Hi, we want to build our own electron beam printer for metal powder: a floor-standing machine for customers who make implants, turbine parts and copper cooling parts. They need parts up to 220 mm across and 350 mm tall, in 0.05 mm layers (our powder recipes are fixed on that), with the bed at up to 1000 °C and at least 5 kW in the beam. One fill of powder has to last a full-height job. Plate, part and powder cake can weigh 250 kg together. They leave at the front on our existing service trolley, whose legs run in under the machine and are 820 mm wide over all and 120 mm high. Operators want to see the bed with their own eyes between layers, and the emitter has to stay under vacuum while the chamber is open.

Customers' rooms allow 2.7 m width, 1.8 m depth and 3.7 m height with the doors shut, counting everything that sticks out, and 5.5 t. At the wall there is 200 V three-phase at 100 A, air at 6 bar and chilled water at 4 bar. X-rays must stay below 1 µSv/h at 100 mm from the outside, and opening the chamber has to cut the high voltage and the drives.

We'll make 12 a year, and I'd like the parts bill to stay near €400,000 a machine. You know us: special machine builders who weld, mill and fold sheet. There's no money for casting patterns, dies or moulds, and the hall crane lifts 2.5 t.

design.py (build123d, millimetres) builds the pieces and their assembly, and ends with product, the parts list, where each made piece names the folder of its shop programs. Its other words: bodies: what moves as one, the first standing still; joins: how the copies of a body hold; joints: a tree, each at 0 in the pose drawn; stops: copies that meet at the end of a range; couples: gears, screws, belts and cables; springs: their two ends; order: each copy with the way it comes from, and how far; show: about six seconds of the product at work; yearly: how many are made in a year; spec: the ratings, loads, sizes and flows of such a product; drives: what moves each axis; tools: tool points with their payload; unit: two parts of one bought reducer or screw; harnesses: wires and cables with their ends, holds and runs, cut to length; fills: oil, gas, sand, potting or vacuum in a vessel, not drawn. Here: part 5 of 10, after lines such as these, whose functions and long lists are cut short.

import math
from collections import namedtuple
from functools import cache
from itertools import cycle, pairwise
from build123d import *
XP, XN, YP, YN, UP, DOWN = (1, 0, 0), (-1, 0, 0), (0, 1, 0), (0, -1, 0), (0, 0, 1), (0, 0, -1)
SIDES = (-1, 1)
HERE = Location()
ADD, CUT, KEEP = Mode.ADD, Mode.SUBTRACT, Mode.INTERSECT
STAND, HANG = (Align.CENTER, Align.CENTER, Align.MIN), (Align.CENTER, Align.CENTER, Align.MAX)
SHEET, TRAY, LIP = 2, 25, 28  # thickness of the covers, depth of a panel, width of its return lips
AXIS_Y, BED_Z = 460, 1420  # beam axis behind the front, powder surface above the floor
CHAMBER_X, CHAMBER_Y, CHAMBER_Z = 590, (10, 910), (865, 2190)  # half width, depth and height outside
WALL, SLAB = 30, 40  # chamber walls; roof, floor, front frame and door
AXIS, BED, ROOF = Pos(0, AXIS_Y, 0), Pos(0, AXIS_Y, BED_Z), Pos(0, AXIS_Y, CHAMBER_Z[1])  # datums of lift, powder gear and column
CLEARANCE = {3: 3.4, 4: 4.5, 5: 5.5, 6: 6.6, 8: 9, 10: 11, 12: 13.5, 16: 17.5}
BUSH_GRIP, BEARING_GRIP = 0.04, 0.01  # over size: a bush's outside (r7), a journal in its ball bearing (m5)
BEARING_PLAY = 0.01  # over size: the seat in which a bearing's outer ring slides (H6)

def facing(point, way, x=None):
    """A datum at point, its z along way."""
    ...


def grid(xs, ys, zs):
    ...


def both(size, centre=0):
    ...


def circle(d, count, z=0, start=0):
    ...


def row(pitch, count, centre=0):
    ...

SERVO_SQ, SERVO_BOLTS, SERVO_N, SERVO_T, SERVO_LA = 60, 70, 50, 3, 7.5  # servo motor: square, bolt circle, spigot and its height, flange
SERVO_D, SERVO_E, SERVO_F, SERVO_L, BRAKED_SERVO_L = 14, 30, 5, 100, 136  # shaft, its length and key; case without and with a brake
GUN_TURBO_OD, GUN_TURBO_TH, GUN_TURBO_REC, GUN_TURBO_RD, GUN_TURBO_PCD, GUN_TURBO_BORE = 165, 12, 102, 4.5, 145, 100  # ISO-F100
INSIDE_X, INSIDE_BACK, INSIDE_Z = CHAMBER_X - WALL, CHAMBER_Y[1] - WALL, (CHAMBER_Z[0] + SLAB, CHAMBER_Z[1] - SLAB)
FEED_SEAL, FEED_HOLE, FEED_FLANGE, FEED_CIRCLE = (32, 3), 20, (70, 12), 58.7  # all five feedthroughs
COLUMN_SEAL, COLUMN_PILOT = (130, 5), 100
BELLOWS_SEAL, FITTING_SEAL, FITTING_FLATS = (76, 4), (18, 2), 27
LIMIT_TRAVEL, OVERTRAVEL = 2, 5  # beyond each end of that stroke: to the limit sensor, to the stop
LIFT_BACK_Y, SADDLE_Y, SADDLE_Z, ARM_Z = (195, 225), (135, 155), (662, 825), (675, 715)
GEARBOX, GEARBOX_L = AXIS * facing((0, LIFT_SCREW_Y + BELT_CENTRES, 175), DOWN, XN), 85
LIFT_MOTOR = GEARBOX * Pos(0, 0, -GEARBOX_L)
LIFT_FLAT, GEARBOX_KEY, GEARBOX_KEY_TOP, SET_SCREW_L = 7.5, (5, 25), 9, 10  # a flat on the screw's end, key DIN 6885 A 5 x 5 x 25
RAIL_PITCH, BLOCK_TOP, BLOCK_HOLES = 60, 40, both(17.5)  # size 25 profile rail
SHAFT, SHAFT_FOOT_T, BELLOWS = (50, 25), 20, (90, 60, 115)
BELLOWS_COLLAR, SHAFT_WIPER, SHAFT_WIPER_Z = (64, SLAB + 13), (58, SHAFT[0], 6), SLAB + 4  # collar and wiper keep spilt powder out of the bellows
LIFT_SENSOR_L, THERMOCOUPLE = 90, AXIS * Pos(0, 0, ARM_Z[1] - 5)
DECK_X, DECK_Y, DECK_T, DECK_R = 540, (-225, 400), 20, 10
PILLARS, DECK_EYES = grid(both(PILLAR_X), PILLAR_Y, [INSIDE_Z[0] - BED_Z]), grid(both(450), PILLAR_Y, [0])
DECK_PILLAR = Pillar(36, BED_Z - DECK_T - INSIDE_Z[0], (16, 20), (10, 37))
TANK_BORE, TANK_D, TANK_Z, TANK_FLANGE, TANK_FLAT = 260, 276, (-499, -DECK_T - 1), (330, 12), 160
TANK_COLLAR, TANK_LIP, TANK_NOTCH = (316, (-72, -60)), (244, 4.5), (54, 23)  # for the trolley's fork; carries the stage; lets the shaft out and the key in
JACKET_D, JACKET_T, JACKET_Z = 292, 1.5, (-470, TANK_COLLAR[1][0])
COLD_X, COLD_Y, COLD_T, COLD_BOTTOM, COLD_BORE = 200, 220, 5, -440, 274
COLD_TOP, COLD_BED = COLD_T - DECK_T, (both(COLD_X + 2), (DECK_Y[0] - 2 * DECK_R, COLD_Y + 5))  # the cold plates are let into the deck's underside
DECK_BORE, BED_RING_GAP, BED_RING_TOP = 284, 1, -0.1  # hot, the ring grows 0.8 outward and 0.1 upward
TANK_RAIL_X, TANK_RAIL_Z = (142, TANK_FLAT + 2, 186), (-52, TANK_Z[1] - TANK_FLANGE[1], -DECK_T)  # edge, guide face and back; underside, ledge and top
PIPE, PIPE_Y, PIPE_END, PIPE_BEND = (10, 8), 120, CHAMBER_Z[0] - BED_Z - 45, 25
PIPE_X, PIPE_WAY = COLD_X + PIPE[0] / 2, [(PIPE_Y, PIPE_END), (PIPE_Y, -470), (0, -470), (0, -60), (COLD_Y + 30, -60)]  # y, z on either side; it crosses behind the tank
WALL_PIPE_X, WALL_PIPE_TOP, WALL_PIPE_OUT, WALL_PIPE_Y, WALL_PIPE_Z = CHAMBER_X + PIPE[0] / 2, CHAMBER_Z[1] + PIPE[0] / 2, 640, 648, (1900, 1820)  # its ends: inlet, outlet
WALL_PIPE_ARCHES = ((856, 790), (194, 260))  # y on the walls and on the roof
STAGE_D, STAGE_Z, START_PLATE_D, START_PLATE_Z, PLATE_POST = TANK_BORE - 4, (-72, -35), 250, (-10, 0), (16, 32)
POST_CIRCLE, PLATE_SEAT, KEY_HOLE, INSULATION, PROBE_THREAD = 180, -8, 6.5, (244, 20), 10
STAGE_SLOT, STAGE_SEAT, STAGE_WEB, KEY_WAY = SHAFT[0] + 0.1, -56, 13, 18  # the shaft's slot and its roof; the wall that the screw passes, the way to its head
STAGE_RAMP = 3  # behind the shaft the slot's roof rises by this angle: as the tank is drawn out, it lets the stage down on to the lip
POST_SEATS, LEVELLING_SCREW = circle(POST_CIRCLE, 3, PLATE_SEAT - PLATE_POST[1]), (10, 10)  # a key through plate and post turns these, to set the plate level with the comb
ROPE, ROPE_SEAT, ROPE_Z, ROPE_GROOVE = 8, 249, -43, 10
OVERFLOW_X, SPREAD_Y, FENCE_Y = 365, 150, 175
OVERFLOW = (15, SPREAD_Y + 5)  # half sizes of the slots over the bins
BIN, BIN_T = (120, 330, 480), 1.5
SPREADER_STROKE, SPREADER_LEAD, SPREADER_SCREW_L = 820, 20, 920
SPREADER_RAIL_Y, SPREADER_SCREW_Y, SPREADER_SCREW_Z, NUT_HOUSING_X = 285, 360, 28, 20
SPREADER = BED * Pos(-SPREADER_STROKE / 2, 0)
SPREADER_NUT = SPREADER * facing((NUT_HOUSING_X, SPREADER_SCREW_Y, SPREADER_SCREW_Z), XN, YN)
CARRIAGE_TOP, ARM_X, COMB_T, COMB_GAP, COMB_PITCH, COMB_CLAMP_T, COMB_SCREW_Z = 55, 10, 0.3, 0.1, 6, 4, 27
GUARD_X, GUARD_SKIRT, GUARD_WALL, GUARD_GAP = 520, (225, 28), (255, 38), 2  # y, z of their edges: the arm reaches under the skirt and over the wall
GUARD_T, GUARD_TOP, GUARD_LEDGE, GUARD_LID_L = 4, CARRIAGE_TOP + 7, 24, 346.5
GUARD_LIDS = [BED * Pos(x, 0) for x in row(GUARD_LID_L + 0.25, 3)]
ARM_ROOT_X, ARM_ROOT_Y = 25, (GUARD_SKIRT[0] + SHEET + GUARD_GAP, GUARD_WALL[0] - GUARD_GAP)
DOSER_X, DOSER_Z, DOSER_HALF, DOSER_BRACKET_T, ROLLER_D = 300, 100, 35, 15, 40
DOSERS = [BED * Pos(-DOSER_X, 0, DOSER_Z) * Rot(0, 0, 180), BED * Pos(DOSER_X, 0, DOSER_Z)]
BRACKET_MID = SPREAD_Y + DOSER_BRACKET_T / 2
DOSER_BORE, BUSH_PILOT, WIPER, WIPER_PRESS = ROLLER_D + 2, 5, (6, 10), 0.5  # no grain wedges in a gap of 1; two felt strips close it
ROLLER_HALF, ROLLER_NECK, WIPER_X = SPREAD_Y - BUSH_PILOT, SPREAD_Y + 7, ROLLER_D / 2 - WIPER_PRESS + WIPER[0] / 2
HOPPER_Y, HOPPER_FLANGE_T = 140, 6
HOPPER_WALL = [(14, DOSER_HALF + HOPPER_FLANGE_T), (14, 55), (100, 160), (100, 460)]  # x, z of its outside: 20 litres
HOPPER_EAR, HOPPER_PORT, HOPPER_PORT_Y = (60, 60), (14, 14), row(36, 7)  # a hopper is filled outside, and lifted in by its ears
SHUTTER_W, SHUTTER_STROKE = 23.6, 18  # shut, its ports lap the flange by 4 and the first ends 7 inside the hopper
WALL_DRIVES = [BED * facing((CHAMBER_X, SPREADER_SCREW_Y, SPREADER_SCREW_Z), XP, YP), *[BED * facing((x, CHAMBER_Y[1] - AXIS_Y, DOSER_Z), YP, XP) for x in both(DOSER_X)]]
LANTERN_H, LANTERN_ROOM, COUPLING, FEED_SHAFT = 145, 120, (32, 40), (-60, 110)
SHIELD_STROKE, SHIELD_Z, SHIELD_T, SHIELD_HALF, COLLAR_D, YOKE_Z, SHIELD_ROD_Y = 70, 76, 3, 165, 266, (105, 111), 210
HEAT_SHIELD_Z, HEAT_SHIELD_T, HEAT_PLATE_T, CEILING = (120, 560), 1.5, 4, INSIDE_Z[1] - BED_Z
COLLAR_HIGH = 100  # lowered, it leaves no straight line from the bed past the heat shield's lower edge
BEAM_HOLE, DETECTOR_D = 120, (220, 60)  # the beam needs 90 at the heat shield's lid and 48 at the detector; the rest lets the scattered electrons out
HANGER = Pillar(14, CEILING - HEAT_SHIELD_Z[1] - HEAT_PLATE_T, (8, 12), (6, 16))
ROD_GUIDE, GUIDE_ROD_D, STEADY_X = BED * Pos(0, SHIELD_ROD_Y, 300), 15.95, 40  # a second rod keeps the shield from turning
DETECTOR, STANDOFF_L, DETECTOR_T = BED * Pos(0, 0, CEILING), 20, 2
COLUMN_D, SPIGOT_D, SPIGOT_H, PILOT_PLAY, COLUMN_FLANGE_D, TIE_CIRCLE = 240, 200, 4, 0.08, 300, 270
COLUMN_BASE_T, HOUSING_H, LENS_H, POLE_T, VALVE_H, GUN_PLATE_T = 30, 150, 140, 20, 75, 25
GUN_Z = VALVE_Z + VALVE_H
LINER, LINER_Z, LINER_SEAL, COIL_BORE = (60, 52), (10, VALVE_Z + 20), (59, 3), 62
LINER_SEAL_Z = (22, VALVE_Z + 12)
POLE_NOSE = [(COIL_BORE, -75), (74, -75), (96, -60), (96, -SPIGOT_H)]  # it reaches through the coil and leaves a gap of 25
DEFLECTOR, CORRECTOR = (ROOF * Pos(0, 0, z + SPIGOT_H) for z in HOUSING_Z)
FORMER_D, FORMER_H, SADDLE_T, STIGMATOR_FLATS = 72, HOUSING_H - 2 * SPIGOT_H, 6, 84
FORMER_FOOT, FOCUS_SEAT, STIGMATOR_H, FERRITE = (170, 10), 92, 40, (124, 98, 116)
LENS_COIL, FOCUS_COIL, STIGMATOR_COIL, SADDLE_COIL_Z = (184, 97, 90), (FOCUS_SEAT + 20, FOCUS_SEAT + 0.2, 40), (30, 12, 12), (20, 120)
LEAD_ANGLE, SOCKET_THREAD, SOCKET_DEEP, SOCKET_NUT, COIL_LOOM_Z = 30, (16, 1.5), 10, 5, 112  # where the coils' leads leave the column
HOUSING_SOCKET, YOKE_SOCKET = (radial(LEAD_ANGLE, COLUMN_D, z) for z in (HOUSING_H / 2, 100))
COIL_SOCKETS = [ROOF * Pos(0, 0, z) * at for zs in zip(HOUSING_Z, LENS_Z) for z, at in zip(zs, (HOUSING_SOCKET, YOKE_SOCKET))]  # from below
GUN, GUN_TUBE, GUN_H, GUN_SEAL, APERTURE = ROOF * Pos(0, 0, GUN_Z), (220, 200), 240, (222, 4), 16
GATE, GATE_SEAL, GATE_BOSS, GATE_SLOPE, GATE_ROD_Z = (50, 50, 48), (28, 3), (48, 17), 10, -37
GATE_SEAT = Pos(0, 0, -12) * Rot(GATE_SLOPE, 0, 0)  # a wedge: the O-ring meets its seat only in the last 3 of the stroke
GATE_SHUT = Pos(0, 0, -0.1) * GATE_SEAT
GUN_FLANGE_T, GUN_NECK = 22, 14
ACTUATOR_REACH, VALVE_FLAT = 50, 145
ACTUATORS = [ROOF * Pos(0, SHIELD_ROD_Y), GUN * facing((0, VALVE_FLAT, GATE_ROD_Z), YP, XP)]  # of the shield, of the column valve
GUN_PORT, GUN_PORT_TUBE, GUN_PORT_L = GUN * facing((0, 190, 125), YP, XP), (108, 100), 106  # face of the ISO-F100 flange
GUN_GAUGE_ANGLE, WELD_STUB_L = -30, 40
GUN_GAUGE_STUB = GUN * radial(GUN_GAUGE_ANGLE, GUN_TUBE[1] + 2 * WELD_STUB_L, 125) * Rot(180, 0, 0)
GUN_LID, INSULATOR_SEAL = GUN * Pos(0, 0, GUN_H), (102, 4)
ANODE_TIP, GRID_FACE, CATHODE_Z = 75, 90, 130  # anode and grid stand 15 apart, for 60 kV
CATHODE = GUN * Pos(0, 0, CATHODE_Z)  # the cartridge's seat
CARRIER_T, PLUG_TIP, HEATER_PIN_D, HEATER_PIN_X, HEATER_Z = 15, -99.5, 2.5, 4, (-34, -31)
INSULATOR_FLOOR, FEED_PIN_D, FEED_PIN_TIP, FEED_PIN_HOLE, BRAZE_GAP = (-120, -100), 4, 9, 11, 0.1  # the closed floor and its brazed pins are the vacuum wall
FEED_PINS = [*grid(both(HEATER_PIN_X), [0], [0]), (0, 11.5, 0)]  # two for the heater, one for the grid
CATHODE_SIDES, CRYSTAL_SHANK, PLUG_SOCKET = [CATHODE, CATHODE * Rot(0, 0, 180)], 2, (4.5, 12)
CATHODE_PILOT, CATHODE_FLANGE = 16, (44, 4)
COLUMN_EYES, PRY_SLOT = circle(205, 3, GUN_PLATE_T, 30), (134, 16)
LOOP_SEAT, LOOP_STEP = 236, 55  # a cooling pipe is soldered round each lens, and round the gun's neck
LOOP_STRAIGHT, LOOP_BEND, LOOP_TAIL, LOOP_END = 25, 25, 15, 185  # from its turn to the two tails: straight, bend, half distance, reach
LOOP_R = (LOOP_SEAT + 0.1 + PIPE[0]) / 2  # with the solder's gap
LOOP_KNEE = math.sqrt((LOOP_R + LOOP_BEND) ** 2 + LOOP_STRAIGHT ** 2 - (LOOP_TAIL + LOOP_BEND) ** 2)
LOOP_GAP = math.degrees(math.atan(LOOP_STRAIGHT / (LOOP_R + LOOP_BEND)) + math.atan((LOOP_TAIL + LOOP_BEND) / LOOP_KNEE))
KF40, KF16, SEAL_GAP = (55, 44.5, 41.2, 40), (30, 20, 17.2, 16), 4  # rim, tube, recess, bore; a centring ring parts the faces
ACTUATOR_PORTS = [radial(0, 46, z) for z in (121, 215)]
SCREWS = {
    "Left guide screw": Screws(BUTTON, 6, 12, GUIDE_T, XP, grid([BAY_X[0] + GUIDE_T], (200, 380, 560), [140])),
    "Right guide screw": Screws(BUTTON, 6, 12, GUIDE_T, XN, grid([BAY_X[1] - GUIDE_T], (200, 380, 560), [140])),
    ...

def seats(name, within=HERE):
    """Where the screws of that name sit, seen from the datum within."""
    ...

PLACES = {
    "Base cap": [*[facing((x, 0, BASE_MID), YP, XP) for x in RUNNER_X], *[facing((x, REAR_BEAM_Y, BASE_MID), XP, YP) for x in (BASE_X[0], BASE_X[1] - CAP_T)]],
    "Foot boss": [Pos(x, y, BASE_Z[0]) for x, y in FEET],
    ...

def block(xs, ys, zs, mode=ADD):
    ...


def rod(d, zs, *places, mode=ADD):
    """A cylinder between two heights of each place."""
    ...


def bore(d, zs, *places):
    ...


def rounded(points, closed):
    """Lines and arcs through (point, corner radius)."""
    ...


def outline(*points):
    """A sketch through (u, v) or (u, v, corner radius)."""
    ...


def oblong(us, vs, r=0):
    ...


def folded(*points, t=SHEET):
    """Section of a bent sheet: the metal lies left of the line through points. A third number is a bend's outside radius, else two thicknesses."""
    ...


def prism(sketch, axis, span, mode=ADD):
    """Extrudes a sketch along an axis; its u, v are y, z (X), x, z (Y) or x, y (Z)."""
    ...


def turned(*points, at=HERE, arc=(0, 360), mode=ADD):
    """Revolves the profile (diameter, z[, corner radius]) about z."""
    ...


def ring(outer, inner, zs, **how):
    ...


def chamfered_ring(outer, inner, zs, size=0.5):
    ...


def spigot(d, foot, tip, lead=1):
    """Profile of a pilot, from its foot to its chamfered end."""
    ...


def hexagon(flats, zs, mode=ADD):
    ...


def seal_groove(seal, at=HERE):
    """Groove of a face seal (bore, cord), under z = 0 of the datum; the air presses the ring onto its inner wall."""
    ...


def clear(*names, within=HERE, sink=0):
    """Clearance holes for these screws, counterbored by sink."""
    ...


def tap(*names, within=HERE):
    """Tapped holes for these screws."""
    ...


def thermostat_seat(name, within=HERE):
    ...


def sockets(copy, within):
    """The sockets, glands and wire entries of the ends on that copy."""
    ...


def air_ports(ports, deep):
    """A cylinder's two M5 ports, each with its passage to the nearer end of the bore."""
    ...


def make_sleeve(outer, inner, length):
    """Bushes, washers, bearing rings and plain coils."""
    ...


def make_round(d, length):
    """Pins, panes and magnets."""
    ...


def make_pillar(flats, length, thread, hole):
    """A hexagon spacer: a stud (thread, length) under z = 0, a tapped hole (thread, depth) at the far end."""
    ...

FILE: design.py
def make_gearbox_shaft():
    with BuildPart() as shaft:
        turned((0, 35), (14, 35), (14, 5), (17, 5), (17, -20.1), (30, -20.1), (30, -45), (0, -45))
        with BuildSketch(Plane.YZ.offset(GEARBOX_KEY_TOP)):
            with Locations((0, 20)):
                SlotOverall(*GEARBOX_KEY[::-1], rotation=90)
        extrude(amount=-GEARBOX_KEY[0])
    return shaft.part


def servo_seat(at):
    """Bore and keyway for the shaft of the motor that stands at that datum."""
    bore(SERVO_D, (0, SERVO_E + 1), at)
    with Locations(at):
        block(both(SERVO_F / 2), (0, SERVO_D / 2 + 2.3), (0, SERVO_E + 1), CUT)


def make_gearbox_hub():
    with BuildPart() as hub:
        rod(40, (5, GEARBOX_L - 45.5))
        servo_seat(HERE)
        block(both(0.5), (-20, 0), (5, 25), CUT)
        clear("Hub screw", within=LIFT_MOTOR, sink=15)
        tap("Hub screw", within=LIFT_MOTOR)
    return hub.part


def make_shaft_foot():
    with BuildPart() as foot:
        turned((0, -5), *spigot(29.95, 0, -5)[::-1], (100, 0), (100, SHAFT_FOOT_T), *spigot(SHAFT[1] - 0.1, SHAFT_FOOT_T, SHAFT_FOOT_T + 10), (0, SHAFT_FOOT_T + 10))
        bore(8.5, (0, SHAFT_FOOT_T + 10))
        bore(10, (-5, 11))
        tap("Shaft foot screw", within=AXIS * Pos(0, 0, ARM_Z[1]))
    return foot.part


def make_stage_shaft():
    """Its bevelled end runs up the stage's ramp, and lifts it off the tank's lip as the tank is pushed home."""
    (outer, inner), low, top = SHAFT, ARM_Z[1] + SHAFT_FOOT_T, BED_Z + STAGE_SEAT
    with BuildPart() as shaft:
        turned((inner, low), (outer, low), (outer, top - 1.5), (outer - 12, top), (inner, top))
        bore(8, (-STAGE_WEB - outer / 2, 0), *seats("Stage screw", AXIS))  # M8, through the front wall
    return shaft.part


def make_bellows_flange():
    (collar, top), inside = BELLOWS_COLLAR, SHAFT[0] + 4
    with BuildPart() as flange:
        turned((inside, -15), (130, -15), (130, 0), *spigot(collar, 0, top), (inside + 1, top), (inside, top - 0.5))
        ring(SHAFT_WIPER[0], inside, (SHAFT_WIPER_Z, SHAFT_WIPER_Z + SHAFT_WIPER[2]), mode=CUT)
        clear("Bellows flange screw", within=AXIS * Pos(0, 0, CHAMBER_Z[0]))
    return flange.part


def make_thermocouple():
    """Its stem ends in a sprung coaxial contact, which meets the plate probe when the stage is pushed on to the shaft."""
    top = BED_Z + STAGE_SEAT - THERMOCOUPLE.position.Z
    with BuildPart() as stem:
        rod(FITTING_FLATS, (-6, 0))
        hexagon(17, (-16, -6))
        rod(10, (-25, 10))
        turned((0, -45), *spigot(8, -45, top, 2), (0, top))
        rod(12, (-8, 25), facing((0, 0, -50), XP))  # potted joint to its cable
        seal_groove(FITTING_SEAL)
    return stem.part


def make_plate_probe():
    with BuildPart() as probe:
        rod(PROBE_THREAD, (STAGE_SEAT, STAGE_Z[1]))
        hexagon(13, (STAGE_Z[1], STAGE_Z[1] + 6))
        rod(3, (STAGE_Z[1], PLATE_SEAT))
    return probe.part


# ======== Deck, tank and stage ========
def make_deck():
    with BuildPart() as deck:
        prism(oblong(both(DECK_X), DECK_Y, DECK_R), "Z", (-DECK_T, 0))
        bore(DECK_BORE, (-DECK_T, 0))
        prism(oblong(*COLD_BED, DECK_R), "Z", (-DECK_T, COLD_TOP), CUT)
        for x in both(OVERFLOW_X):
            prism(oblong(both(OVERFLOW[0], x), both(OVERFLOW[1]), DECK_R), "Z", (-DECK_T, 0), CUT)
        bore(8, (-DECK_T, 0), *[BED.inverse() * at for at in PLACES["Stop stud"][2:]])
        bore(10, (-DECK_T, 0), *DECK_EYES)  # M10, for lifting eyes
        clear("Deck screw", within=BED, sink=11)
        clear("Cold plate screw", within=BED, sink=4)
        clear("Doser foot screw", within=BED)
        tap("Tank rail screw", "Guard wall screw", "Fence screw", "Spreader rail screw", "Fixed support screw", "Free support screw", "Screw guard screw", within=BED)
    return deck.part


def make_deck_pillar():
    return make_pillar(*DECK_PILLAR)


def make_fence():
    with BuildPart() as fence:
        Box(800, 15, 12, align=STAND)
        clear("Fence screw", within=PLACES["Fence"][0], sink=5)
    return fence.part


def make_build_tank():
    """It hangs by its flange on two rails, free to grow when hot; the rim seal centres it."""
    low, top = TANK_Z
    with BuildPart() as tank:
        ring(TANK_D, TANK_BORE, TANK_Z)
        ring(TANK_FLANGE[0], TANK_BORE, (top - TANK_FLANGE[1], top))
        ring(TANK_COLLAR[0], TANK_BORE, TANK_COLLAR[1])
        ring(TANK_D, TANK_LIP[0], (low, low + TANK_LIP[1]))
        turned((TANK_BORE, top - 3), (TANK_BORE + 2, top), (TANK_BORE, top), mode=CUT)  # lead-in for the rim seal
        block(both(TANK_FLAT), both(TANK_D), TANK_Z, KEEP)
        block(both(TANK_NOTCH[0] / 2), both(TANK_D), (low, low + TANK_NOTCH[1]), CUT)
    return tank.part


def make_tank_jacket():
    """A dry radiation shield, which keeps the job hot."""
    with BuildPart() as jacket:
        ring(JACKET_D, JACKET_D - 2 * JACKET_T, JACKET_Z, at=Rot(0, 0, 90))
    return jacket.part


def make_tank_rail():
    (edge, guide, back), (low, ledge, top) = TANK_RAIL_X, TANK_RAIL_Z
    with BuildPart() as rail:
        prism(outline((edge, low), (back, low), (back, top), (guide, top), (guide, ledge), (edge, ledge)), "Y", both(COLD_Y))
        bore(CLEARANCE[8], (low - top, 0), *seats("Tank rail screw", BED)[2:])
    return rail.part


def make_cold_plate():
    """The flanges of the two meet round the bed: they carry the bed ring, cool the deck's bore and screen it from the tank. The leg takes what the tank radiates."""
    with BuildPart() as plate:
        prism(folded((COLD_X, COLD_BOTTOM), (COLD_X, COLD_TOP), (0.1, COLD_TOP), t=COLD_T), "Y", both(COLD_Y))
        bore(COLD_BORE, (-DECK_T, 0))
        clear("Tank rail screw", within=BED)
        tap("Cold plate screw", within=BED)
    return plate.part


def make_bed_ring():
    """The top of the hot build cylinder. It stands on the cold plates and nowhere touches the deck."""
    neck, rim = COLD_BORE - 2 * BED_RING_GAP, DECK_BORE - 2 * BED_RING_GAP
    with BuildPart() as liner:
        turned((TANK_BORE, -DECK_T), (neck, -DECK_T), (neck, COLD_TOP), (rim, COLD_TOP), (rim, BED_RING_TOP), (TANK_BORE, BED_RING_TOP))
    return liner.part


def pipe_corners():
    return [Vector(side * PIPE_X, y, z) for side in SIDES for y, z in PIPE_WAY[::-side]]


def wall_pipe_corners():
    x, top, (inlet, low) = WALL_PIPE_X, WALL_PIPE_TOP, WALL_PIPE_Z
    rear, front = ([(WALL_PIPE_OUT, WALL_PIPE_Y, z), (x, WALL_PIPE_Y, z), (x, wall, z), (x, wall, top), (x, roof, top), (-x, roof, top), (-x, wall, top), (-x, wall, low)]
                   for (wall, roof), z in zip(WALL_PIPE_ARCHES, (inlet, low)))
    return [Vector(corner) for corner in rear + front[::-1]]


def make_bent_pipe(corners):
    start, *bends, end = corners
    path = rounded([(start, 0), *[(corner, PIPE_BEND) for corner in bends], (end, 0)], closed=False)
    with BuildPart() as pipe:
        with BuildSketch(Plane(start, z_dir=bends[0] - start)):
            Circle(PIPE[0] / 2)
            Circle(PIPE[1] / 2, mode=CUT)
        sweep(path=path)
    return pipe.part


def make_cooling_pipe():
    return make_bent_pipe(pipe_corners())


def make_wall_pipe():
    return make_bent_pipe(wall_pipe_corners())


def make_water_feedthrough():
    with BuildPart() as fitting:
        rod(16, (-11, 12))
        hexagon(FITTING_FLATS, (0, 8))
        seal_groove(FITTING_SEAL, Rot(180, 0, 0))
        hexagon(19, (12, 25))
        bore(PIPE[0], (-11, 25))
    return fitting.part


def make_stage_disc():
    with BuildPart() as disc:
        rod(STAGE_D, STAGE_Z)
        ring(TANK_BORE, ROPE_SEAT, both(ROPE_GROOVE / 2, ROPE_Z), mode=CUT)
        ring(TANK_BORE, TANK_LIP[0] - 4, (STAGE_Z[0], STAGE_Z[0] + OVERTRAVEL), mode=CUT)  # even at the lower stop it clears the tank's lip
    return disc.part


def make_stage():
    """It lies on the shaft's end; the screw draws the round end of its slot against the shaft."""
    under, half = (STAGE_Z[0], STAGE_SEAT), STAGE_SLOT / 2
    with BuildPart() as stage:
        add(make_stage_disc())
        bore(STAGE_SLOT, under)
        block(both(half), (0, STAGE_D), under, CUT)
        with Locations(Pos(0, SHAFT[0] / 2, STAGE_SEAT) * Rot(STAGE_RAMP, 0, 0)):
            Box(STAGE_SLOT, STAGE_D / 2, STAGE_SEAT - STAGE_Z[0], align=(Align.CENTER, Align.MIN, Align.MAX), mode=CUT)
        prism(oblong(both(KEY_WAY), (-STAGE_D, -SHAFT[0] / 2 - STAGE_WEB), 8), "Z", under, CUT)
        bore(PROBE_THREAD, STAGE_Z)
        for seat in POST_SEATS:
            turned((0, -6), (PLATE_POST[0] + 0.5, -1), (PLATE_POST[0] + 0.5, 10), (0, 10), at=Pos(seat), mode=CUT)
        bore(LEVELLING_SCREW[0], STAGE_Z, *[p[:2] for p in POST_SEATS])
        bore(CLEARANCE[8], (-STAGE_WEB - 2, 0), *seats("Stage screw", BED))
    return stage.part


def make_stage_insulation():
    d, t = INSULATION
    with BuildPart() as board:
        rod(d, (0, t))
        bore(PLATE_POST[0] + 0.5, (0, t), (0, 0), *[p[:2] for p in POST_SEATS])
    return board.part


def make_start_plate():
    with BuildPart() as plate:
        rod(START_PLATE_D, START_PLATE_Z)
        bore(POST_CIRCLE + PLATE_POST[0] + 2, (START_PLATE_Z[0], PLATE_SEAT))  # the posts centre it, with room to grow when hot
        bore(KEY_HOLE, START_PLATE_Z, *[p[:2] for p in POST_SEATS])
    return plate.part


def make_plate_post():
    """The plate's weight presses it on all three posts, so the beam's current goes by them to stage, shaft, bellows and chamber."""
    with BuildPart() as post:
        ring(PLATE_POST[0], KEY_HOLE, (0, PLATE_POST[1]))
    return post.part


def make_bin_wall():
    x, y, high = BIN[0] / 2, BIN[1] / 2, BIN[2]
    with BuildPart() as wall:
        prism(folded((-x, -y), (x, -y), (x, y - BIN_T), t=BIN_T), "Z", (0, high))
        prism(oblong(both(42), (high - 50, high - 22), 12), "Y", both(5, -y), CUT)  # hand hole
    return wall.part


def make_bin_floor():
    with BuildPart() as floor:
        with BuildSketch():
            RectangleRounded(BIN[0] + 6, BIN[1] + 6, 4)
        extrude(amount=BIN_T)
    return floor.part


# ======== Spreader ========
def make_spreader_screw():
    with BuildPart() as screw:
        turned((0, -68), (12, -68), (12, -48), (15, -48), (15, 0), (20, 0), (20, SPREADER_SCREW_L), (15.02, SPREADER_SCREW_L), (15.02, SPREADER_SCREW_L + 13), (0, SPREADER_SCREW_L + 13))
    return screw.part


def make_screw_support(zs, d, screws, cover=0):
    foot = -SPREADER_SCREW_Z
    with BuildPart() as support:
        prism(outline((-35, foot), (35, foot), (35, 10), (20, 10), (20, 20), (-20, 20), (-20, 10), (-35, 10)), "Z", zs)
        if cover:
            block(both(19), both(19), (zs[0] - cover, zs[0]))
        bore(d, (zs[0] - cover, zs[1]))
        clear(screws, within=SCREWS[screws].at[0])
    return support.part


def make_free_support_ring():
    with BuildPart() as bearing:
        Cylinder(16, 9)
        chamfer(bearing.edges(), 0.4)
        with Locations(*grid([0], [0], both(4.5))):  # the shields
            Torus(11.75, 1.36, mode=CUT)
        bore(15, both(9))
    return bearing.part


def make_carriage():
    neck = [(NUT_HOUSING_X, 313, 9), (NUT_HOUSING_X, 393)]
    with BuildPart() as carriage:
        prism(outline((-ARM_ROOT_X, ARM_ROOT_Y[0]), (ARM_ROOT_X, ARM_ROOT_Y[0]), (72, 255), (72, 313), *neck, *[(-x, *rest) for x, *rest in neck[::-1]], (-72, 313), (-72, 255)), "Z", (BLOCK_TOP, CARRIAGE_TOP))
        block(both(NUT_HOUSING_X), (313, 393), (4, CARRIAGE_TOP))
        bore(36, (0, 2 * NUT_HOUSING_X), SPREADER.inverse() * SPREADER_NUT)  # nut housing 20
        clear("Carriage screw", "Spreader arm screw", within=SPREADER, sink=7)
        tap("Spreader nut screw", within=SPREADER)
    return carriage.part


def make_spreader_arm():
    with BuildPart() as arm:
        half = [(ARM_X, -SPREAD_Y - 5), (ARM_X, FENCE_Y, 12), (ARM_ROOT_X, FENCE_Y + 30), (ARM_ROOT_X, ARM_ROOT_Y[1])]
        prism(outline(*half, *[(-x, *rest) for x, *rest in half[::-1]]), "Z", (15, BLOCK_TOP))
        block(both(ARM_ROOT_X), (GUARD_SKIRT[0] - 2 * GUARD_GAP, ARM_ROOT_Y[0]), (GUARD_SKIRT[1] - GUARD_GAP, BLOCK_TOP), CUT)  # the guard's skirt hangs in this notch
        bore(4, (-30, 0), *seats("Comb screw", SPREADER)[:5])
        tap("Spreader arm screw", within=SPREADER)
    return arm.part


def make_comb():
    with BuildPart() as comb:
        with BuildSketch(Plane.YZ.offset(ARM_X)):
            with Locations((0, COMB_GAP)):
                Rectangle(2 * SPREAD_Y, 36, align=STAND[1:])
            with Locations(*[(y, 0) for y in row(COMB_PITCH, 49, COMB_PITCH / 4)]):
                Rectangle(0.4, 13, align=STAND[1:], mode=CUT)
        extrude(amount=COMB_T)
        clear("Comb screw", within=SPREADER)
    return comb.part


def make_comb_clamp():
    with BuildPart() as clamp:
        prism(oblong(both(SPREAD_Y), both(10, COMB_SCREW_Z), 2), "X", (ARM_X + COMB_T, ARM_X + COMB_T + COMB_CLAMP_T))
        clear("Comb screw", within=SPREADER)
    return clamp.part


def make_screw_guard():
    """Back and ends of the guard, with a ledge for the lids. It stays on the deck."""
    back, bend, front = DECK_Y[1] + GUARD_T, 2 * GUARD_T, GUARD_SKIRT[0] + 2 * SHEET
    with BuildPart() as guard:
        prism(folded((back, -DECK_T), (back, GUARD_TOP), (DECK_Y[1] - GUARD_LEDGE, GUARD_TOP), t=GUARD_T), "X", both(GUARD_X - bend))
        prism(folded((GUARD_X, front), (GUARD_X, back), (-GUARD_X, back), (-GUARD_X, front), t=GUARD_T), "Z", (0.5, GUARD_TOP - bend))
        for x in both(GUARD_X - GUARD_T / 2):
            block(both(GUARD_T / 2, x), (front, back - bend - GUARD_T), (0.5, GUARD_TOP))
        prism(oblong(both(COUPLING[0] / 2 + 3, SPREADER_SCREW_Y), (-DECK_T, SPREADER_SCREW_Z + COUPLING[0] / 2 + 3), 16), "X", both(GUARD_T, GUARD_X), CUT)
        clear("Screw guard screw", within=BED)
        tap("Guard lid screw", within=BED)
    return guard.part


def make_guard_lid():
    """With the guard wall it makes a labyrinth, which keeps the powder from rail and screw. It comes out over a doser once that hopper is lifted off."""
    top, (front, hem) = GUARD_TOP + SHEET, GUARD_SKIRT
    with BuildPart() as lid:
        prism(folded((DECK_Y[1] + GUARD_T, top), (front, top), (front, hem)), "X", both(GUARD_LID_L / 2))
        clear("Guard lid screw", within=GUARD_LIDS[1])
    return lid.part


def make_guard_wall():
    face, top = GUARD_WALL
    with BuildPart() as wall:
        prism(folded((face - 22, 0), (face + SHEET, 0), (face + SHEET, top)), "X", both(GUARD_X - GUARD_T - 0.5))
        clear("Guard wall screw", within=BED)
    return wall.part


# ======== Dosing units and hoppers ========
def make_doser_housing():
    with BuildPart() as housing:
        Box(2 * DOSER_HALF, 2 * SPREAD_Y, 2 * DOSER_HALF)
        bore(DOSER_BORE, both(SPREAD_Y), facing((0, 0, 0), YP, UP))
        Box(2 * WIPER_X + WIPER[0], 2 * SPREAD_Y, WIPER[1], mode=CUT)  # a keyway for each wiper
        prism(oblong(both(12), both(HOPPER_Y - 3), 6.5), "Z", (0, DOSER_HALF), CUT)
        prism(oblong(both(7), both(HOPPER_Y - 3), 6.5), "Z", (-DOSER_HALF, 0), CUT)
        tap("Doser end screw", within=DOSERS[1])
    return housing.part


def make_doser_wiper():
    with BuildPart() as strip:
        Box(WIPER[0], 2 * ROLLER_HALF, WIPER[1])
    return strip.part


def make_bearing_bush():
    """It is pressed into the bracket and pilots in the housing's bore. Between the seal and bearing 6001 stands a shoulder, from which the bearing can slide away."""
    end, shoulder, seal, seat = SPREAD_Y + DOSER_BRACKET_T, ROLLER_NECK - 0.1, ROLLER_HALF + 6, 28 + BEARING_PLAY
    with BuildPart() as bush:
        turned(*spigot(DOSER_BORE - 0.03, SPREAD_Y, ROLLER_HALF, 0.5)[::-1], (DOSER_BORE + 0.02, SPREAD_Y + 1), (DOSER_BORE + 0.02, end),
               (seat + 1, end), (seat, end - 0.5), (seat, shoulder), (24, shoulder), (24, seal), (27.98, seal), (27.98, ROLLER_HALF))
    return bush.part


def make_doser_bracket():
    """It reaches over the spreader's way, from the deck's end to the dosing housing."""
    end, place = DECK_X - DOSER_X, PLACES["Doser bracket"][3]
    with BuildPart() as bracket:
        prism(outline((-DOSER_HALF, -DOSER_HALF), (170, -DOSER_HALF, 15), (170, -DOSER_Z), (end, -DOSER_Z), (end, DOSER_HALF, 40), (-DOSER_HALF, DOSER_HALF)), "Y", both(DOSER_BRACKET_T / 2))
        bore(DOSER_BORE, both(DOSER_BRACKET_T), facing((0, 0, 0), YP))
        clear("Doser end screw", within=place)
        tap("Doser foot screw", "Hopper screw", within=place)
    return bracket.part


def make_dosing_roller():
    """Each flute holds 4.7 cm3, a layer's dose; a coat of chromium nitride keeps the powder from scoring it."""
    body, neck, end = ROLLER_HALF - 0.3, ROLLER_NECK, CHAMBER_Y[1] - AXIS_Y + FEED_SHAFT[0] - 2
    half = [(ROLLER_D, body), *spigot(16, body, neck, 0.5)]
    journal, shank = 12 + BEARING_GRIP, 12 - BEARING_GRIP  # the rear bearing slides along the shank to its seat
    with BuildPart() as roller:
        turned((0, -neck - 10), *spigot(journal, -neck, -neck - 10)[::-1], *[(d, -z) for d, z in half[::-1]],
               *half, (journal, neck), (journal, neck + 10), *spigot(shank, neck + 12, end), (0, end))
        for k in range(4):
            with BuildSketch(Plane.YZ.rotated((0, 0, 90 * k)).offset(ROLLER_D / 2)):
                SlotOverall(2 * HOPPER_Y - 10, 7, rotation=90)
            extrude(amount=-2.6, mode=CUT)
    return roller.part


def hopper_ports(zs):
    for y in HOPPER_PORT_Y:
        prism(oblong(both(HOPPER_PORT[0] / 2), both(HOPPER_PORT[1] / 2, y), 3), "Z", zs, CUT)


def make_hopper_shutter():
    """Pulled toward the door it covers the ports; its two heads stop on the hopper's ends."""
    end, neck = HOPPER_Y + SHEET, SHUTTER_W / 2
    half = [(16, -end - 58, 8), (16, -end), (neck, -end), (neck, end + SHUTTER_STROKE), (16, end + SHUTTER_STROKE), (16, end + SHUTTER_STROKE + 8, 2)]
    with BuildPart() as shutter:
        prism(outline(*half, *[(-x, *rest) for x, *rest in half[::-1]]), "Z", (0, SHEET))
        hopper_ports((0, SHEET))
        bore(20, (0, SHEET), (0, -end - 42))  # finger hole
    return shutter.part


def make_hopper_flange():
    zs = (DOSER_HALF, DOSER_HALF + HOPPER_FLANGE_T)
    with BuildPart() as flange:
        prism(oblong(both(DOSER_HALF + 3), both(BRACKET_MID + 12), 5), "Z", zs)
        hopper_ports(zs)
        clear("Hopper screw", within=DOSERS[1])
    return flange.part


def make_hopper_wall():
    with BuildPart() as wall:
        prism(folded(*HOPPER_WALL), "Y", both(HOPPER_Y))
    return wall.part


def make_hopper_end():
    (_, foot), _, (wide, knee), (_, rim) = HOPPER_WALL
    half = [(DOSER_HALF, foot), (wide + 2, knee), (wide + 2, rim), (HOPPER_EAR[0], rim), (HOPPER_EAR[0], rim + HOPPER_EAR[1], 15)]
    with BuildPart() as end:
        prism(outline(*half, *[(-x, *rest) for x, *rest in half[::-1]]), "Y", (HOPPER_Y, HOPPER_Y + SHEET))
        prism(oblong(both(42), (rim + 12, rim + 42), 12), "Y", both(SHEET, HOPPER_Y), CUT)  # for the trolley's lifting bar
        block(both(SHUTTER_W / 2 + 0.2), both(SHEET, HOPPER_Y), (foot, foot + SHEET + 0.2), CUT)
    return end.part


def make_hopper_lid():
    edge = HOPPER_WALL[-1][0] + 3 * SHEET
    with BuildPart() as lid:
        prism(folded((edge, -15), (edge, SHEET), (-edge, SHEET), (-edge, -15)), "Y", both(HOPPER_Y - 0.5))
    return lid.part


# ======== Motors outside the walls ========
def make_feedthrough_housing():
    d, t = FEED_FLANGE
    with BuildPart() as housing:
        turned((12.1, 0), (d, 0), (d, t), (44, t), (44, 78), (40, 80), (12.1, 80))
        clear("Feedthrough screw", within=WALL_DRIVES[0])
    return housing.part


def coupling_body():
    d, length = COUPLING
    ring(d, 12, (0, length))
    for z in (6, length - 6):  # each hub is slit, and its own M4 screw draws it shut
        screw = facing((3, -10.5, z), XP)
        block(both(0.5), (-d / 2, 0), both(6, z), CUT)
        bore(7.5, (0, d / 2), screw)
        turned((0, -6), (4, -6), (4, 0), (7, 0), (7, 4), (3, 4), (3, 2), (0, 2), at=screw)


def make_inner_coupling():
    """The disc slides on the hubs' crossed tenons, and takes up the offset between deck and wall."""
    d, length = COUPLING
    with BuildPart() as coupling:
        coupling_body()
        ring(d, d - 2, both(6, length / 2), mode=CUT)
        for angle in range(0, 360, 90):
            ring(d, d - 3, both(2.5, length / 2 + (3.5 if angle % 180 else -3.5)), arc=both(15, angle))
    return coupling.part


def make_motor_coupling():
    d, length = COUPLING
    with BuildPart() as coupling:
        coupling_body()
        for z in row(4, 4, length / 2):
            ring(d, d - 6, both(1, z), mode=CUT)
        servo_seat(Pos(0, 0, -12))
    return coupling.part


def make_lantern():
    inside = FEED_FLANGE[0] + 0.05
    with BuildPart() as lantern:
        # its foot centres on the feedthrough's flange, the bore at the top takes the servo 60 pilot
        turned((inside, 1), (inside + 2, 0), (124, 0), (124, 10), (90, 10), (90, LANTERN_H),
               (SERVO_N + 1.03, LANTERN_H), (SERVO_N + 0.03, LANTERN_H - 0.5), (SERVO_N + 0.03, LANTERN_ROOM), (inside, LANTERN_ROOM))
        prism(oblong(both(18), (88, 132), 9), "Y", both(50), CUT)  # windows to tighten the coupling
        clear("Lantern screw", within=WALL_DRIVES[0])
        tap("Wall motor screw", within=WALL_DRIVES[0])
    return lantern.part


# ======== Shields and detector ========
def make_heat_shield_plate():
    with BuildPart() as plate:
        with BuildSketch(Plane.XY.offset(HEAT_SHIELD_Z[1])):
            RectangleRounded(380, 380, 25)
            Circle(BEAM_HOLE / 2, mode=CUT)
        extrude(amount=HEAT_PLATE_T)
        clear("Hanger screw", within=BED)
    return plate.part


def make_shield_hanger():
    return make_pillar(*HANGER)


def rolled_shell(d, t, zs):
    """A rolled sheet with its seam at the back."""
    ring(d, d - 2 * t, zs, at=Rot(0, 0, 90))


def make_heat_shield(d):
    with BuildPart() as shield:
        rolled_shell(d, HEAT_SHIELD_T, HEAT_SHIELD_Z)
    return shield.part


def make_inner_heat_shield():
    return make_heat_shield(310)


def make_outer_heat_shield():
    return make_heat_shield(366)


def make_shield_plate():
    with BuildPart() as plate:
        with BuildSketch():
            RectangleRounded(2 * SHIELD_HALF + 60, 2 * SHIELD_HALF, 20)
            Circle(START_PLATE_D / 2 + 3, mode=CUT)
        extrude(amount=SHIELD_T)
    return plate.part


def make_shield_collar():
    """It is also the viewport's shutter: lowered for the melt it hides the whole bed from the glass; raised, the bed is seen under it."""
    with BuildPart() as collar:
        rolled_shell(COLLAR_D, SHEET, (0, COLLAR_HIGH))
    return collar.part


def make_shield_yoke():
    with BuildPart() as yoke:
        rod(COLLAR_D + 34, YOKE_Z)
        prism(outline((-70, 120), (70, 120), (STEADY_X + 16, SHIELD_ROD_Y + 12, 10), (-16, SHIELD_ROD_Y + 12, 10)), "Z", YOKE_Z)
        bore(COLLAR_D + 0.2, YOKE_Z)
        clear("Yoke screw", within=BED)
    return yoke.part

def make_shield_rod():
    low, high = YOKE_Z[1], CEILING + SLAB - ACTUATOR_REACH
    with BuildPart() as link:
        rod(GUIDE_ROD_D, (low, high))
        bore(8, (0, 17), (0, 0, low), (0, 0, high - 17))
    return link.part


def make_rod_guide():
    wall = INSIDE_BACK - AXIS_Y - SHIELD_ROD_Y
    head = [(-18, -18, 12), (STEADY_X + 18, -18, 12), (STEADY_X + 18, 18, 12), (18, 18, 10)]
    half = [(18, wall - 20, 6.5), (45, wall - 20), (45, wall)]
    with BuildPart() as guide:
        prism(outline(*head, *half, *[(-x, *rest) for x, *rest in half[::-1]]), "Z", both(12.5))
        bore(22, both(12.5), (0, 0), (STEADY_X, 0))
        clear("Rod guide screw", within=ROD_GUIDE)
    return guide.part


def make_detector_plate():
    with BuildPart() as plate:
        ring(*DETECTOR_D, (-STANDOFF_L - DETECTOR_T, -STANDOFF_L), arc=(1.5, 88.5))
        clear("Detector screw", within=DETECTOR)
    return plate.part


# ======== Beam column ========
def liner_seat(mouth, floor, seal_z):
    d = LINER[0] + 0.1
    turned((0, mouth), (d + 2, mouth), (d, mouth + math.copysign(1, floor - mouth)), (d, floor), (0, floor), mode=CUT)
    ring(LINER[0] + 5, LINER[0], both(2, seal_z), mode=CUT)


def make_column_base():
    top = COLUMN_BASE_T + SPIGOT_H
    with BuildPart() as base:
        turned((LINER[1], -5), *spigot(COLUMN_PILOT - PILOT_PLAY, 0, -5)[::-1], (340, 0), (340, COLUMN_BASE_T), *spigot(SPIGOT_D - PILOT_PLAY, COLUMN_BASE_T, top), (LINER[1], top))
        liner_seat(top, LINER_Z[0], LINER_SEAL_Z[0])
        bore(12, (0, COLUMN_BASE_T), *circle(TIE_CIRCLE, 6))
        clear("Column bolt", within=ROOF)
        tap("Former screw", within=ROOF)
    return base.part


def make_column_housing():
    with BuildPart() as housing:
        chamfered_ring(COLUMN_D, SPIGOT_D, (0, HOUSING_H))
        bore(SOCKET_THREAD[0], (-22, 0), HOUSING_SOCKET)
    return housing.part


def make_coil_socket():
    with BuildPart() as socket:
        rod(SOCKET_THREAD[0], (-SOCKET_DEEP, 0))
        hexagon(20, (0, SOCKET_NUT))
        sockets("Coil socket-1", COIL_SOCKETS[0])
    return socket.part


def make_liner_tube():
    """Alumina lets the fast fields through. Its bore and ends are metallised 10 microns thick, and it stands on the earthed base, so no charge gathers."""
    length = LINER_Z[1] - LINER_Z[0] - 0.3
    with BuildPart() as tube:
        turned((LINER[1], 0), (LINER[0] - 1.6, 0), (LINER[0], 2), (LINER[0], length - 2), (LINER[0] - 1.6, length), (LINER[1], length))  # its tapers lead into the O-rings
    return tube.part


def make_deflector_former():
    with BuildPart() as former:
        turned((LINER[0] + 0.2, 0), (FORMER_FOOT[0], 0), FORMER_FOOT, *spigot(FERRITE[1] - 0.2, FORMER_FOOT[1], 16), (FORMER_D, 16), (FORMER_D, FORMER_H), (LINER[0] + 0.2, FORMER_H))
        clear("Former screw", within=DEFLECTOR)
    return former.part


def make_saddle_coil(d):
    with BuildPart() as coil:
        ring(d + 2 * SADDLE_T, d + 0.1, SADDLE_COIL_Z, arc=(-80, 80))
        prism(oblong(both(0.28 * d), (38, 102), 8), "X", (0, d), CUT)
    return coil.part


def make_x_deflection_coil():
    return make_saddle_coil(FORMER_D)


def make_y_deflection_coil():
    return make_saddle_coil(FORMER_D + 2 * SADDLE_T)


def make_lens_yoke():
    rim = LENS_H - POLE_T
    with BuildPart() as yoke:
        turned((COIL_BORE, -SPIGOT_H), *spigot(SPIGOT_D - PILOT_PLAY, 0, -SPIGOT_H)[::-1], (LOOP_SEAT, 0), (LOOP_SEAT, LOOP_STEP), (COLUMN_D, LOOP_STEP),
               (COLUMN_D, rim), (SPIGOT_D + 1, rim), (SPIGOT_D, rim - 0.5), (SPIGOT_D, POLE_T), (COIL_BORE, POLE_T))
        bore(SOCKET_THREAD[0], (-22, 0), YOKE_SOCKET)
        tap("Pole screw", within=PLACES["Lens yoke"][0])
    return yoke.part


def make_cooling_loop():
    with BuildPart() as pipe:
        with BuildLine() as path:
            turn = CenterArc((0, 0), LOOP_R, LOOP_GAP, 360 - 2 * LOOP_GAP)
            for y, end in ((LOOP_TAIL, turn @ 0), (-LOOP_TAIL, turn @ 1)):
                Line((LOOP_END, y), (LOOP_KNEE, y))
                knee = JernArc((LOOP_KNEE, y), XN, LOOP_BEND, math.copysign(90 - LOOP_GAP, -y))
                Line(knee @ 1, end)
        with BuildSketch(Plane((LOOP_END, LOOP_TAIL), z_dir=XP)):
            Circle(PIPE[0] / 2)
            Circle(PIPE[1] / 2, mode=CUT)
        sweep(path=path.wire())
    return pipe.part


def make_ferrite_ring():
    return make_sleeve(*FERRITE)


def make_pole_plate():
    pilot, top = SPIGOT_D - PILOT_PLAY, POLE_T + SPIGOT_H
    with BuildPart() as plate:
        turned(*POLE_NOSE, *spigot(pilot, 0, -SPIGOT_H)[::-1], (COLUMN_D, 0), (COLUMN_D, POLE_T), *spigot(pilot, POLE_T, top), (COIL_BORE, top))
        tap("Former screw", within=PLACES["Pole plate"][0])
        clear("Pole screw", within=PLACES["Pole plate"][0], sink=7)
    return plate.part


def make_lens_coil():
    return make_sleeve(*LENS_COIL)


def make_corrector_former():
    with BuildPart() as former:
        rod(FORMER_FOOT[0], (0, FORMER_FOOT[1]))
        rod(FOCUS_SEAT, (0, FORMER_H - 2 * STIGMATOR_H))
        with BuildSketch(Plane.XY.offset(FORMER_H)):
            RegularPolygon(STIGMATOR_FLATS / 2, 8, major_radius=False, rotation=22.5)
        extrude(amount=-2 * STIGMATOR_H)
        bore(LINER[0] + 0.2, (0, FORMER_H))
        clear("Former screw", within=CORRECTOR)
    return former.part


def make_valve_disc():
    with BuildPart() as disc:
        ring(COLUMN_FLANGE_D, APERTURE, (-VALVE_H, 0))
        bore(SPIGOT_D, (-VALVE_H, SPIGOT_H + 0.5 - VALVE_H))
        bore(SPIGOT_D, (-SPIGOT_H - 0.5, 0))
        liner_seat(SPIGOT_H + 0.5 - VALVE_H, LINER_Z[1] - GUN_Z, LINER_SEAL_Z[1] - GUN_Z)
    return disc.part


def make_valve_body():
    with BuildPart() as body:
        add(make_valve_disc())
        block(both(COLUMN_D), (VALVE_FLAT, COLUMN_D), (-VALVE_H, 0), CUT)
        prism(oblong(both(GATE[0] / 2 + 0.2), (-GATE[1] / 2 - 3, SHIELD_STROKE + GATE[1] / 2 + 8), 11), "Z", (-GATE[2] - 0.05, 0), CUT)
        bore(FEED_HOLE, (-ACTUATOR_REACH, 0), GUN.inverse() * ACTUATORS[1])
        seal_groove(FEED_SEAL, GUN.inverse() * ACTUATORS[1])
        seal_groove(GUN_SEAL)
        bore(CLEARANCE[12], (-VALVE_H, 0), *circle(TIE_CIRCLE, 6))
        tap("Actuator screw", within=GUN)
    return body.part


def make_corrector_coil():
    """Eight are the stigmator; four more, in two crossed pairs, steer the beam on to the objective's axis after a cathode change."""
    return make_sleeve(*STIGMATOR_COIL)


def make_focus_coil():
    return make_sleeve(*FOCUS_COIL)


def make_valve_gate():
    """Its sloping face is z = 0. When the chamber is vented, the air presses it on to its seat as well."""
    level = GATE_SHUT.inverse()
    with BuildPart() as gate:
        prism(oblong(both(GATE[0] / 2), both(GATE[1] / 2), 11), "Z", (-GATE[2], 0))
        with Locations(level):
            block(both(GATE[0]), (-GATE[1], GATE[1] / 2), (-GATE[2], 0), KEEP)
        seal_groove(GATE_SEAL)
        bore(8, (-17, 0), level * facing((0, GATE[1] / 2, GATE_ROD_Z), YP))
    return gate.part


def make_actuator_case():
    d, t = FEED_FLANGE
    with BuildPart() as case:
        turned((0, 0), (d, 0), (d, t), (42, t), (42, 115), (46, 115), (46, 225, 3), (0, 225))
        bore(12.1, (0, 125))
        bore(32, (125, 137 + SHIELD_STROKE))
        air_ports(ACTUATOR_PORTS, 11)
        sockets("Actuator case-1", ACTUATORS[0])
        clear("Actuator screw", within=ACTUATORS[0])
    return case.part


def make_actuator_rod():
    piston = 125 + SHIELD_STROKE
    with BuildPart() as ram:
        rod(8, (-ACTUATOR_REACH - 12, -ACTUATOR_REACH))
        rod(12, (-ACTUATOR_REACH, piston))
        rod(31.9, (piston, piston + 12))
    return ram.part


def make_gun_floor_disc():
    """One pilot centres it in the valve body, the other the gun tube on it; the recess centres the anode."""
    (boss, high), top, pilot = GATE_BOSS, GUN_PLATE_T, SPIGOT_D - PILOT_PLAY
    with BuildPart() as disc:
        turned((APERTURE, -high), (boss, -high), (boss, -SPIGOT_H), *spigot(pilot, 0, -SPIGOT_H)[::-1], (COLUMN_FLANGE_D, 0), (COLUMN_FLANGE_D, top),
               *spigot(pilot, top, top + SPIGOT_H), (SPIGOT_D - 10, top + SPIGOT_H), (SPIGOT_D - 10, top), (40, top), (40, top - 6), (APERTURE, top - 6))
    return disc.part


def make_gun_floor():
    with BuildPart() as floor:
        add(make_gun_floor_disc())
        bore(GATE_BOSS[0] + 10, (-GATE_BOSS[1], 0), GATE_SEAT)
        bore(12.2, (0, GUN_PLATE_T), *circle(TIE_CIRCLE, 6))
        tap("Anode screw", within=GUN)
    return floor.part


def make_tie_rod():
    return make_round(12, GUN_Z + 35)


def make_gun_tube():
    with BuildPart() as tube:
        ring(*GUN_TUBE, (GUN_PLATE_T, GUN_H - GUN_FLANGE_T - GUN_NECK))
        bore(GUN_PORT_TUBE[0] + 0.1, (-130, 0), GUN.inverse() * GUN_PORT)
        bore(KF40[1] + 0.1, (0, WELD_STUB_L + 10), GUN.inverse() * GUN_GAUGE_STUB)
    return tube.part


def make_gun_flange():
    with BuildPart() as flange:
        ring(274, GUN_TUBE[1], (-GUN_FLANGE_T, 0))
        ring(LOOP_SEAT, GUN_TUBE[1], (-GUN_FLANGE_T - GUN_NECK, -GUN_FLANGE_T))
        seal_groove(GUN_SEAL)
        bore(8, (-GUN_FLANGE_T - GUN_PLATE_T, 0), *seats("Gun lid screw", GUN_LID))
    return flange.part


def make_gun_port():
    with BuildPart() as nipple:
        ring(GUN_TURBO_OD, GUN_PORT_TUBE[1], (-14, 0))
        ring(*GUN_PORT_TUBE, (-GUN_PORT_L, 0))
        bore(GUN_TURBO_REC, (-GUN_TURBO_RD, 0))
        tap("Gun turbo bolt", within=GUN_PORT)
    return nipple.part


def make_anode():
    seat = GUN_PLATE_T
    with BuildPart() as anode:
        turned((10, seat - 5), *spigot(39.97, seat, seat - 5)[::-1], (92, seat), (92, seat + 8, 3), (56, seat + 8, 3), (36, ANODE_TIP, 8), (10, ANODE_TIP))
        clear("Anode screw", within=GUN)
    return anode.part


def make_gun_lid():
    shelf = GUN_PLATE_T - 12
    with BuildPart() as lid:
        turned((94, -SPIGOT_H, 3), *spigot(GUN_TUBE[1] - PILOT_PLAY, 0, -SPIGOT_H)[::-1], (274, 0), (274, GUN_PLATE_T), (125, GUN_PLATE_T), (125, shelf), (94, shelf))
        seal_groove(INSULATOR_SEAL, Pos(0, 0, shelf))
        with BuildSketch(Plane.XY.offset(shelf)):  # to take hold of the insulator
            SlotCenterToCenter(*PRY_SLOT, rotation=90)
        extrude(amount=GUN_PLATE_T, mode=CUT)
        bore(10, (-19, 0), *COLUMN_EYES)  # M10, for lifting eyes
        clear("Gun lid screw", within=GUN_LID)
        tap("Plug screw", within=GUN_LID)
        thermostat_seat("gun heat", GUN_LID)
    return lid.part


def make_insulator():
    """A blind socket for the plug: no air gets past its floor."""
    low, floor = INSULATOR_FLOOR
    with BuildPart() as insulator:
        turned((60, 0), (124.9, 0), (124.9, -12), (90, -12), (90, -30), (56, -108), (50, -108), (50, low), (0, low), (0, floor), (30, floor))
        bore(FEED_PIN_D + BRAZE_GAP, INSULATOR_FLOOR, *FEED_PINS)
    return insulator.part


def make_feed_pin():
    """Its tip enters the plug; a post of the cartridge enters its blind hole."""
    length = INSULATOR_FLOOR[1] - INSULATOR_FLOOR[0]
    with BuildPart() as pin:
        turned((0, 0), (FEED_PIN_D, 0), (FEED_PIN_D, length), *spigot(HEATER_PIN_D, length, length + FEED_PIN_TIP, 0.5), (0, length + FEED_PIN_TIP))
        bore(HEATER_PIN_D, (0, FEED_PIN_HOLE))
    return pin.part


def make_cathode_carrier():
    with BuildPart() as carrier:
        turned((CATHODE_PILOT, 0), (58, 0), (60, 1), (60, 12), (56, 14), (56, 22), (50 + BRAZE_GAP, 22), (50 + BRAZE_GAP, CARRIER_T), (CATHODE_PILOT, CARRIER_T))
        bore(FEED_PIN_D + BRAZE_GAP, (0, CARRIER_T), FEED_PINS[2])
        tap("Cathode screw", within=CATHODE)
    return carrier.part


def make_cathode():
    """The cartridge's ceramic base. It lies wholly in the vacuum and seals nothing."""
    (d, t), pilot = CATHODE_FLANGE, CATHODE_PILOT - 0.04
    with BuildPart() as base:
        turned((0, 12), *spigot(pilot, 0, 12)[::-1], (d, 0), (d, -t), (24, -t), (24, -12), (20, -14), (0, -14))
        bore(HEATER_PIN_D, (-14, 12), *FEED_PINS[:2])
        bore(2, (-14, 12), (0, -5))  # vents the room behind it
        clear("Cathode screw", within=CATHODE)
    return base.part


def make_cathode_post():
    """Sprung contact pin at one end, spring jaw at the other."""
    root, half, tip = -18, HEATER_PIN_D / 2, CARRIER_T + FEED_PIN_TIP
    jaw = outline((HEATER_PIN_X - 0.7, root), (CRYSTAL_SHANK, HEATER_Z[1]), (CRYSTAL_SHANK, HEATER_Z[0]), (3, HEATER_Z[0]), (3, HEATER_Z[1]), (HEATER_PIN_X + 0.7, root))
    with BuildPart() as post:
        turned((0, root), (HEATER_PIN_D, root), (HEATER_PIN_D, tip - 1), (half, tip), (0, tip), at=Pos(HEATER_PIN_X, 0))
        prism(jaw, "Y", both(CRYSTAL_SHANK / 2))
    return post.part


def make_cathode_heater():
    with BuildPart() as heater:
        block((CRYSTAL_SHANK / 2, CRYSTAL_SHANK), both(CRYSTAL_SHANK / 2), HEATER_Z)
    return heater.part


def make_cathode_crystal():
    """Its face gives 100 mA at 1.4 A/cm2."""
    with BuildPart() as crystal:
        rod(3, (-38, -35))
        block(both(CRYSTAL_SHANK / 2), both(CRYSTAL_SHANK / 2), (-35, HEATER_Z[1]))
    return crystal.part
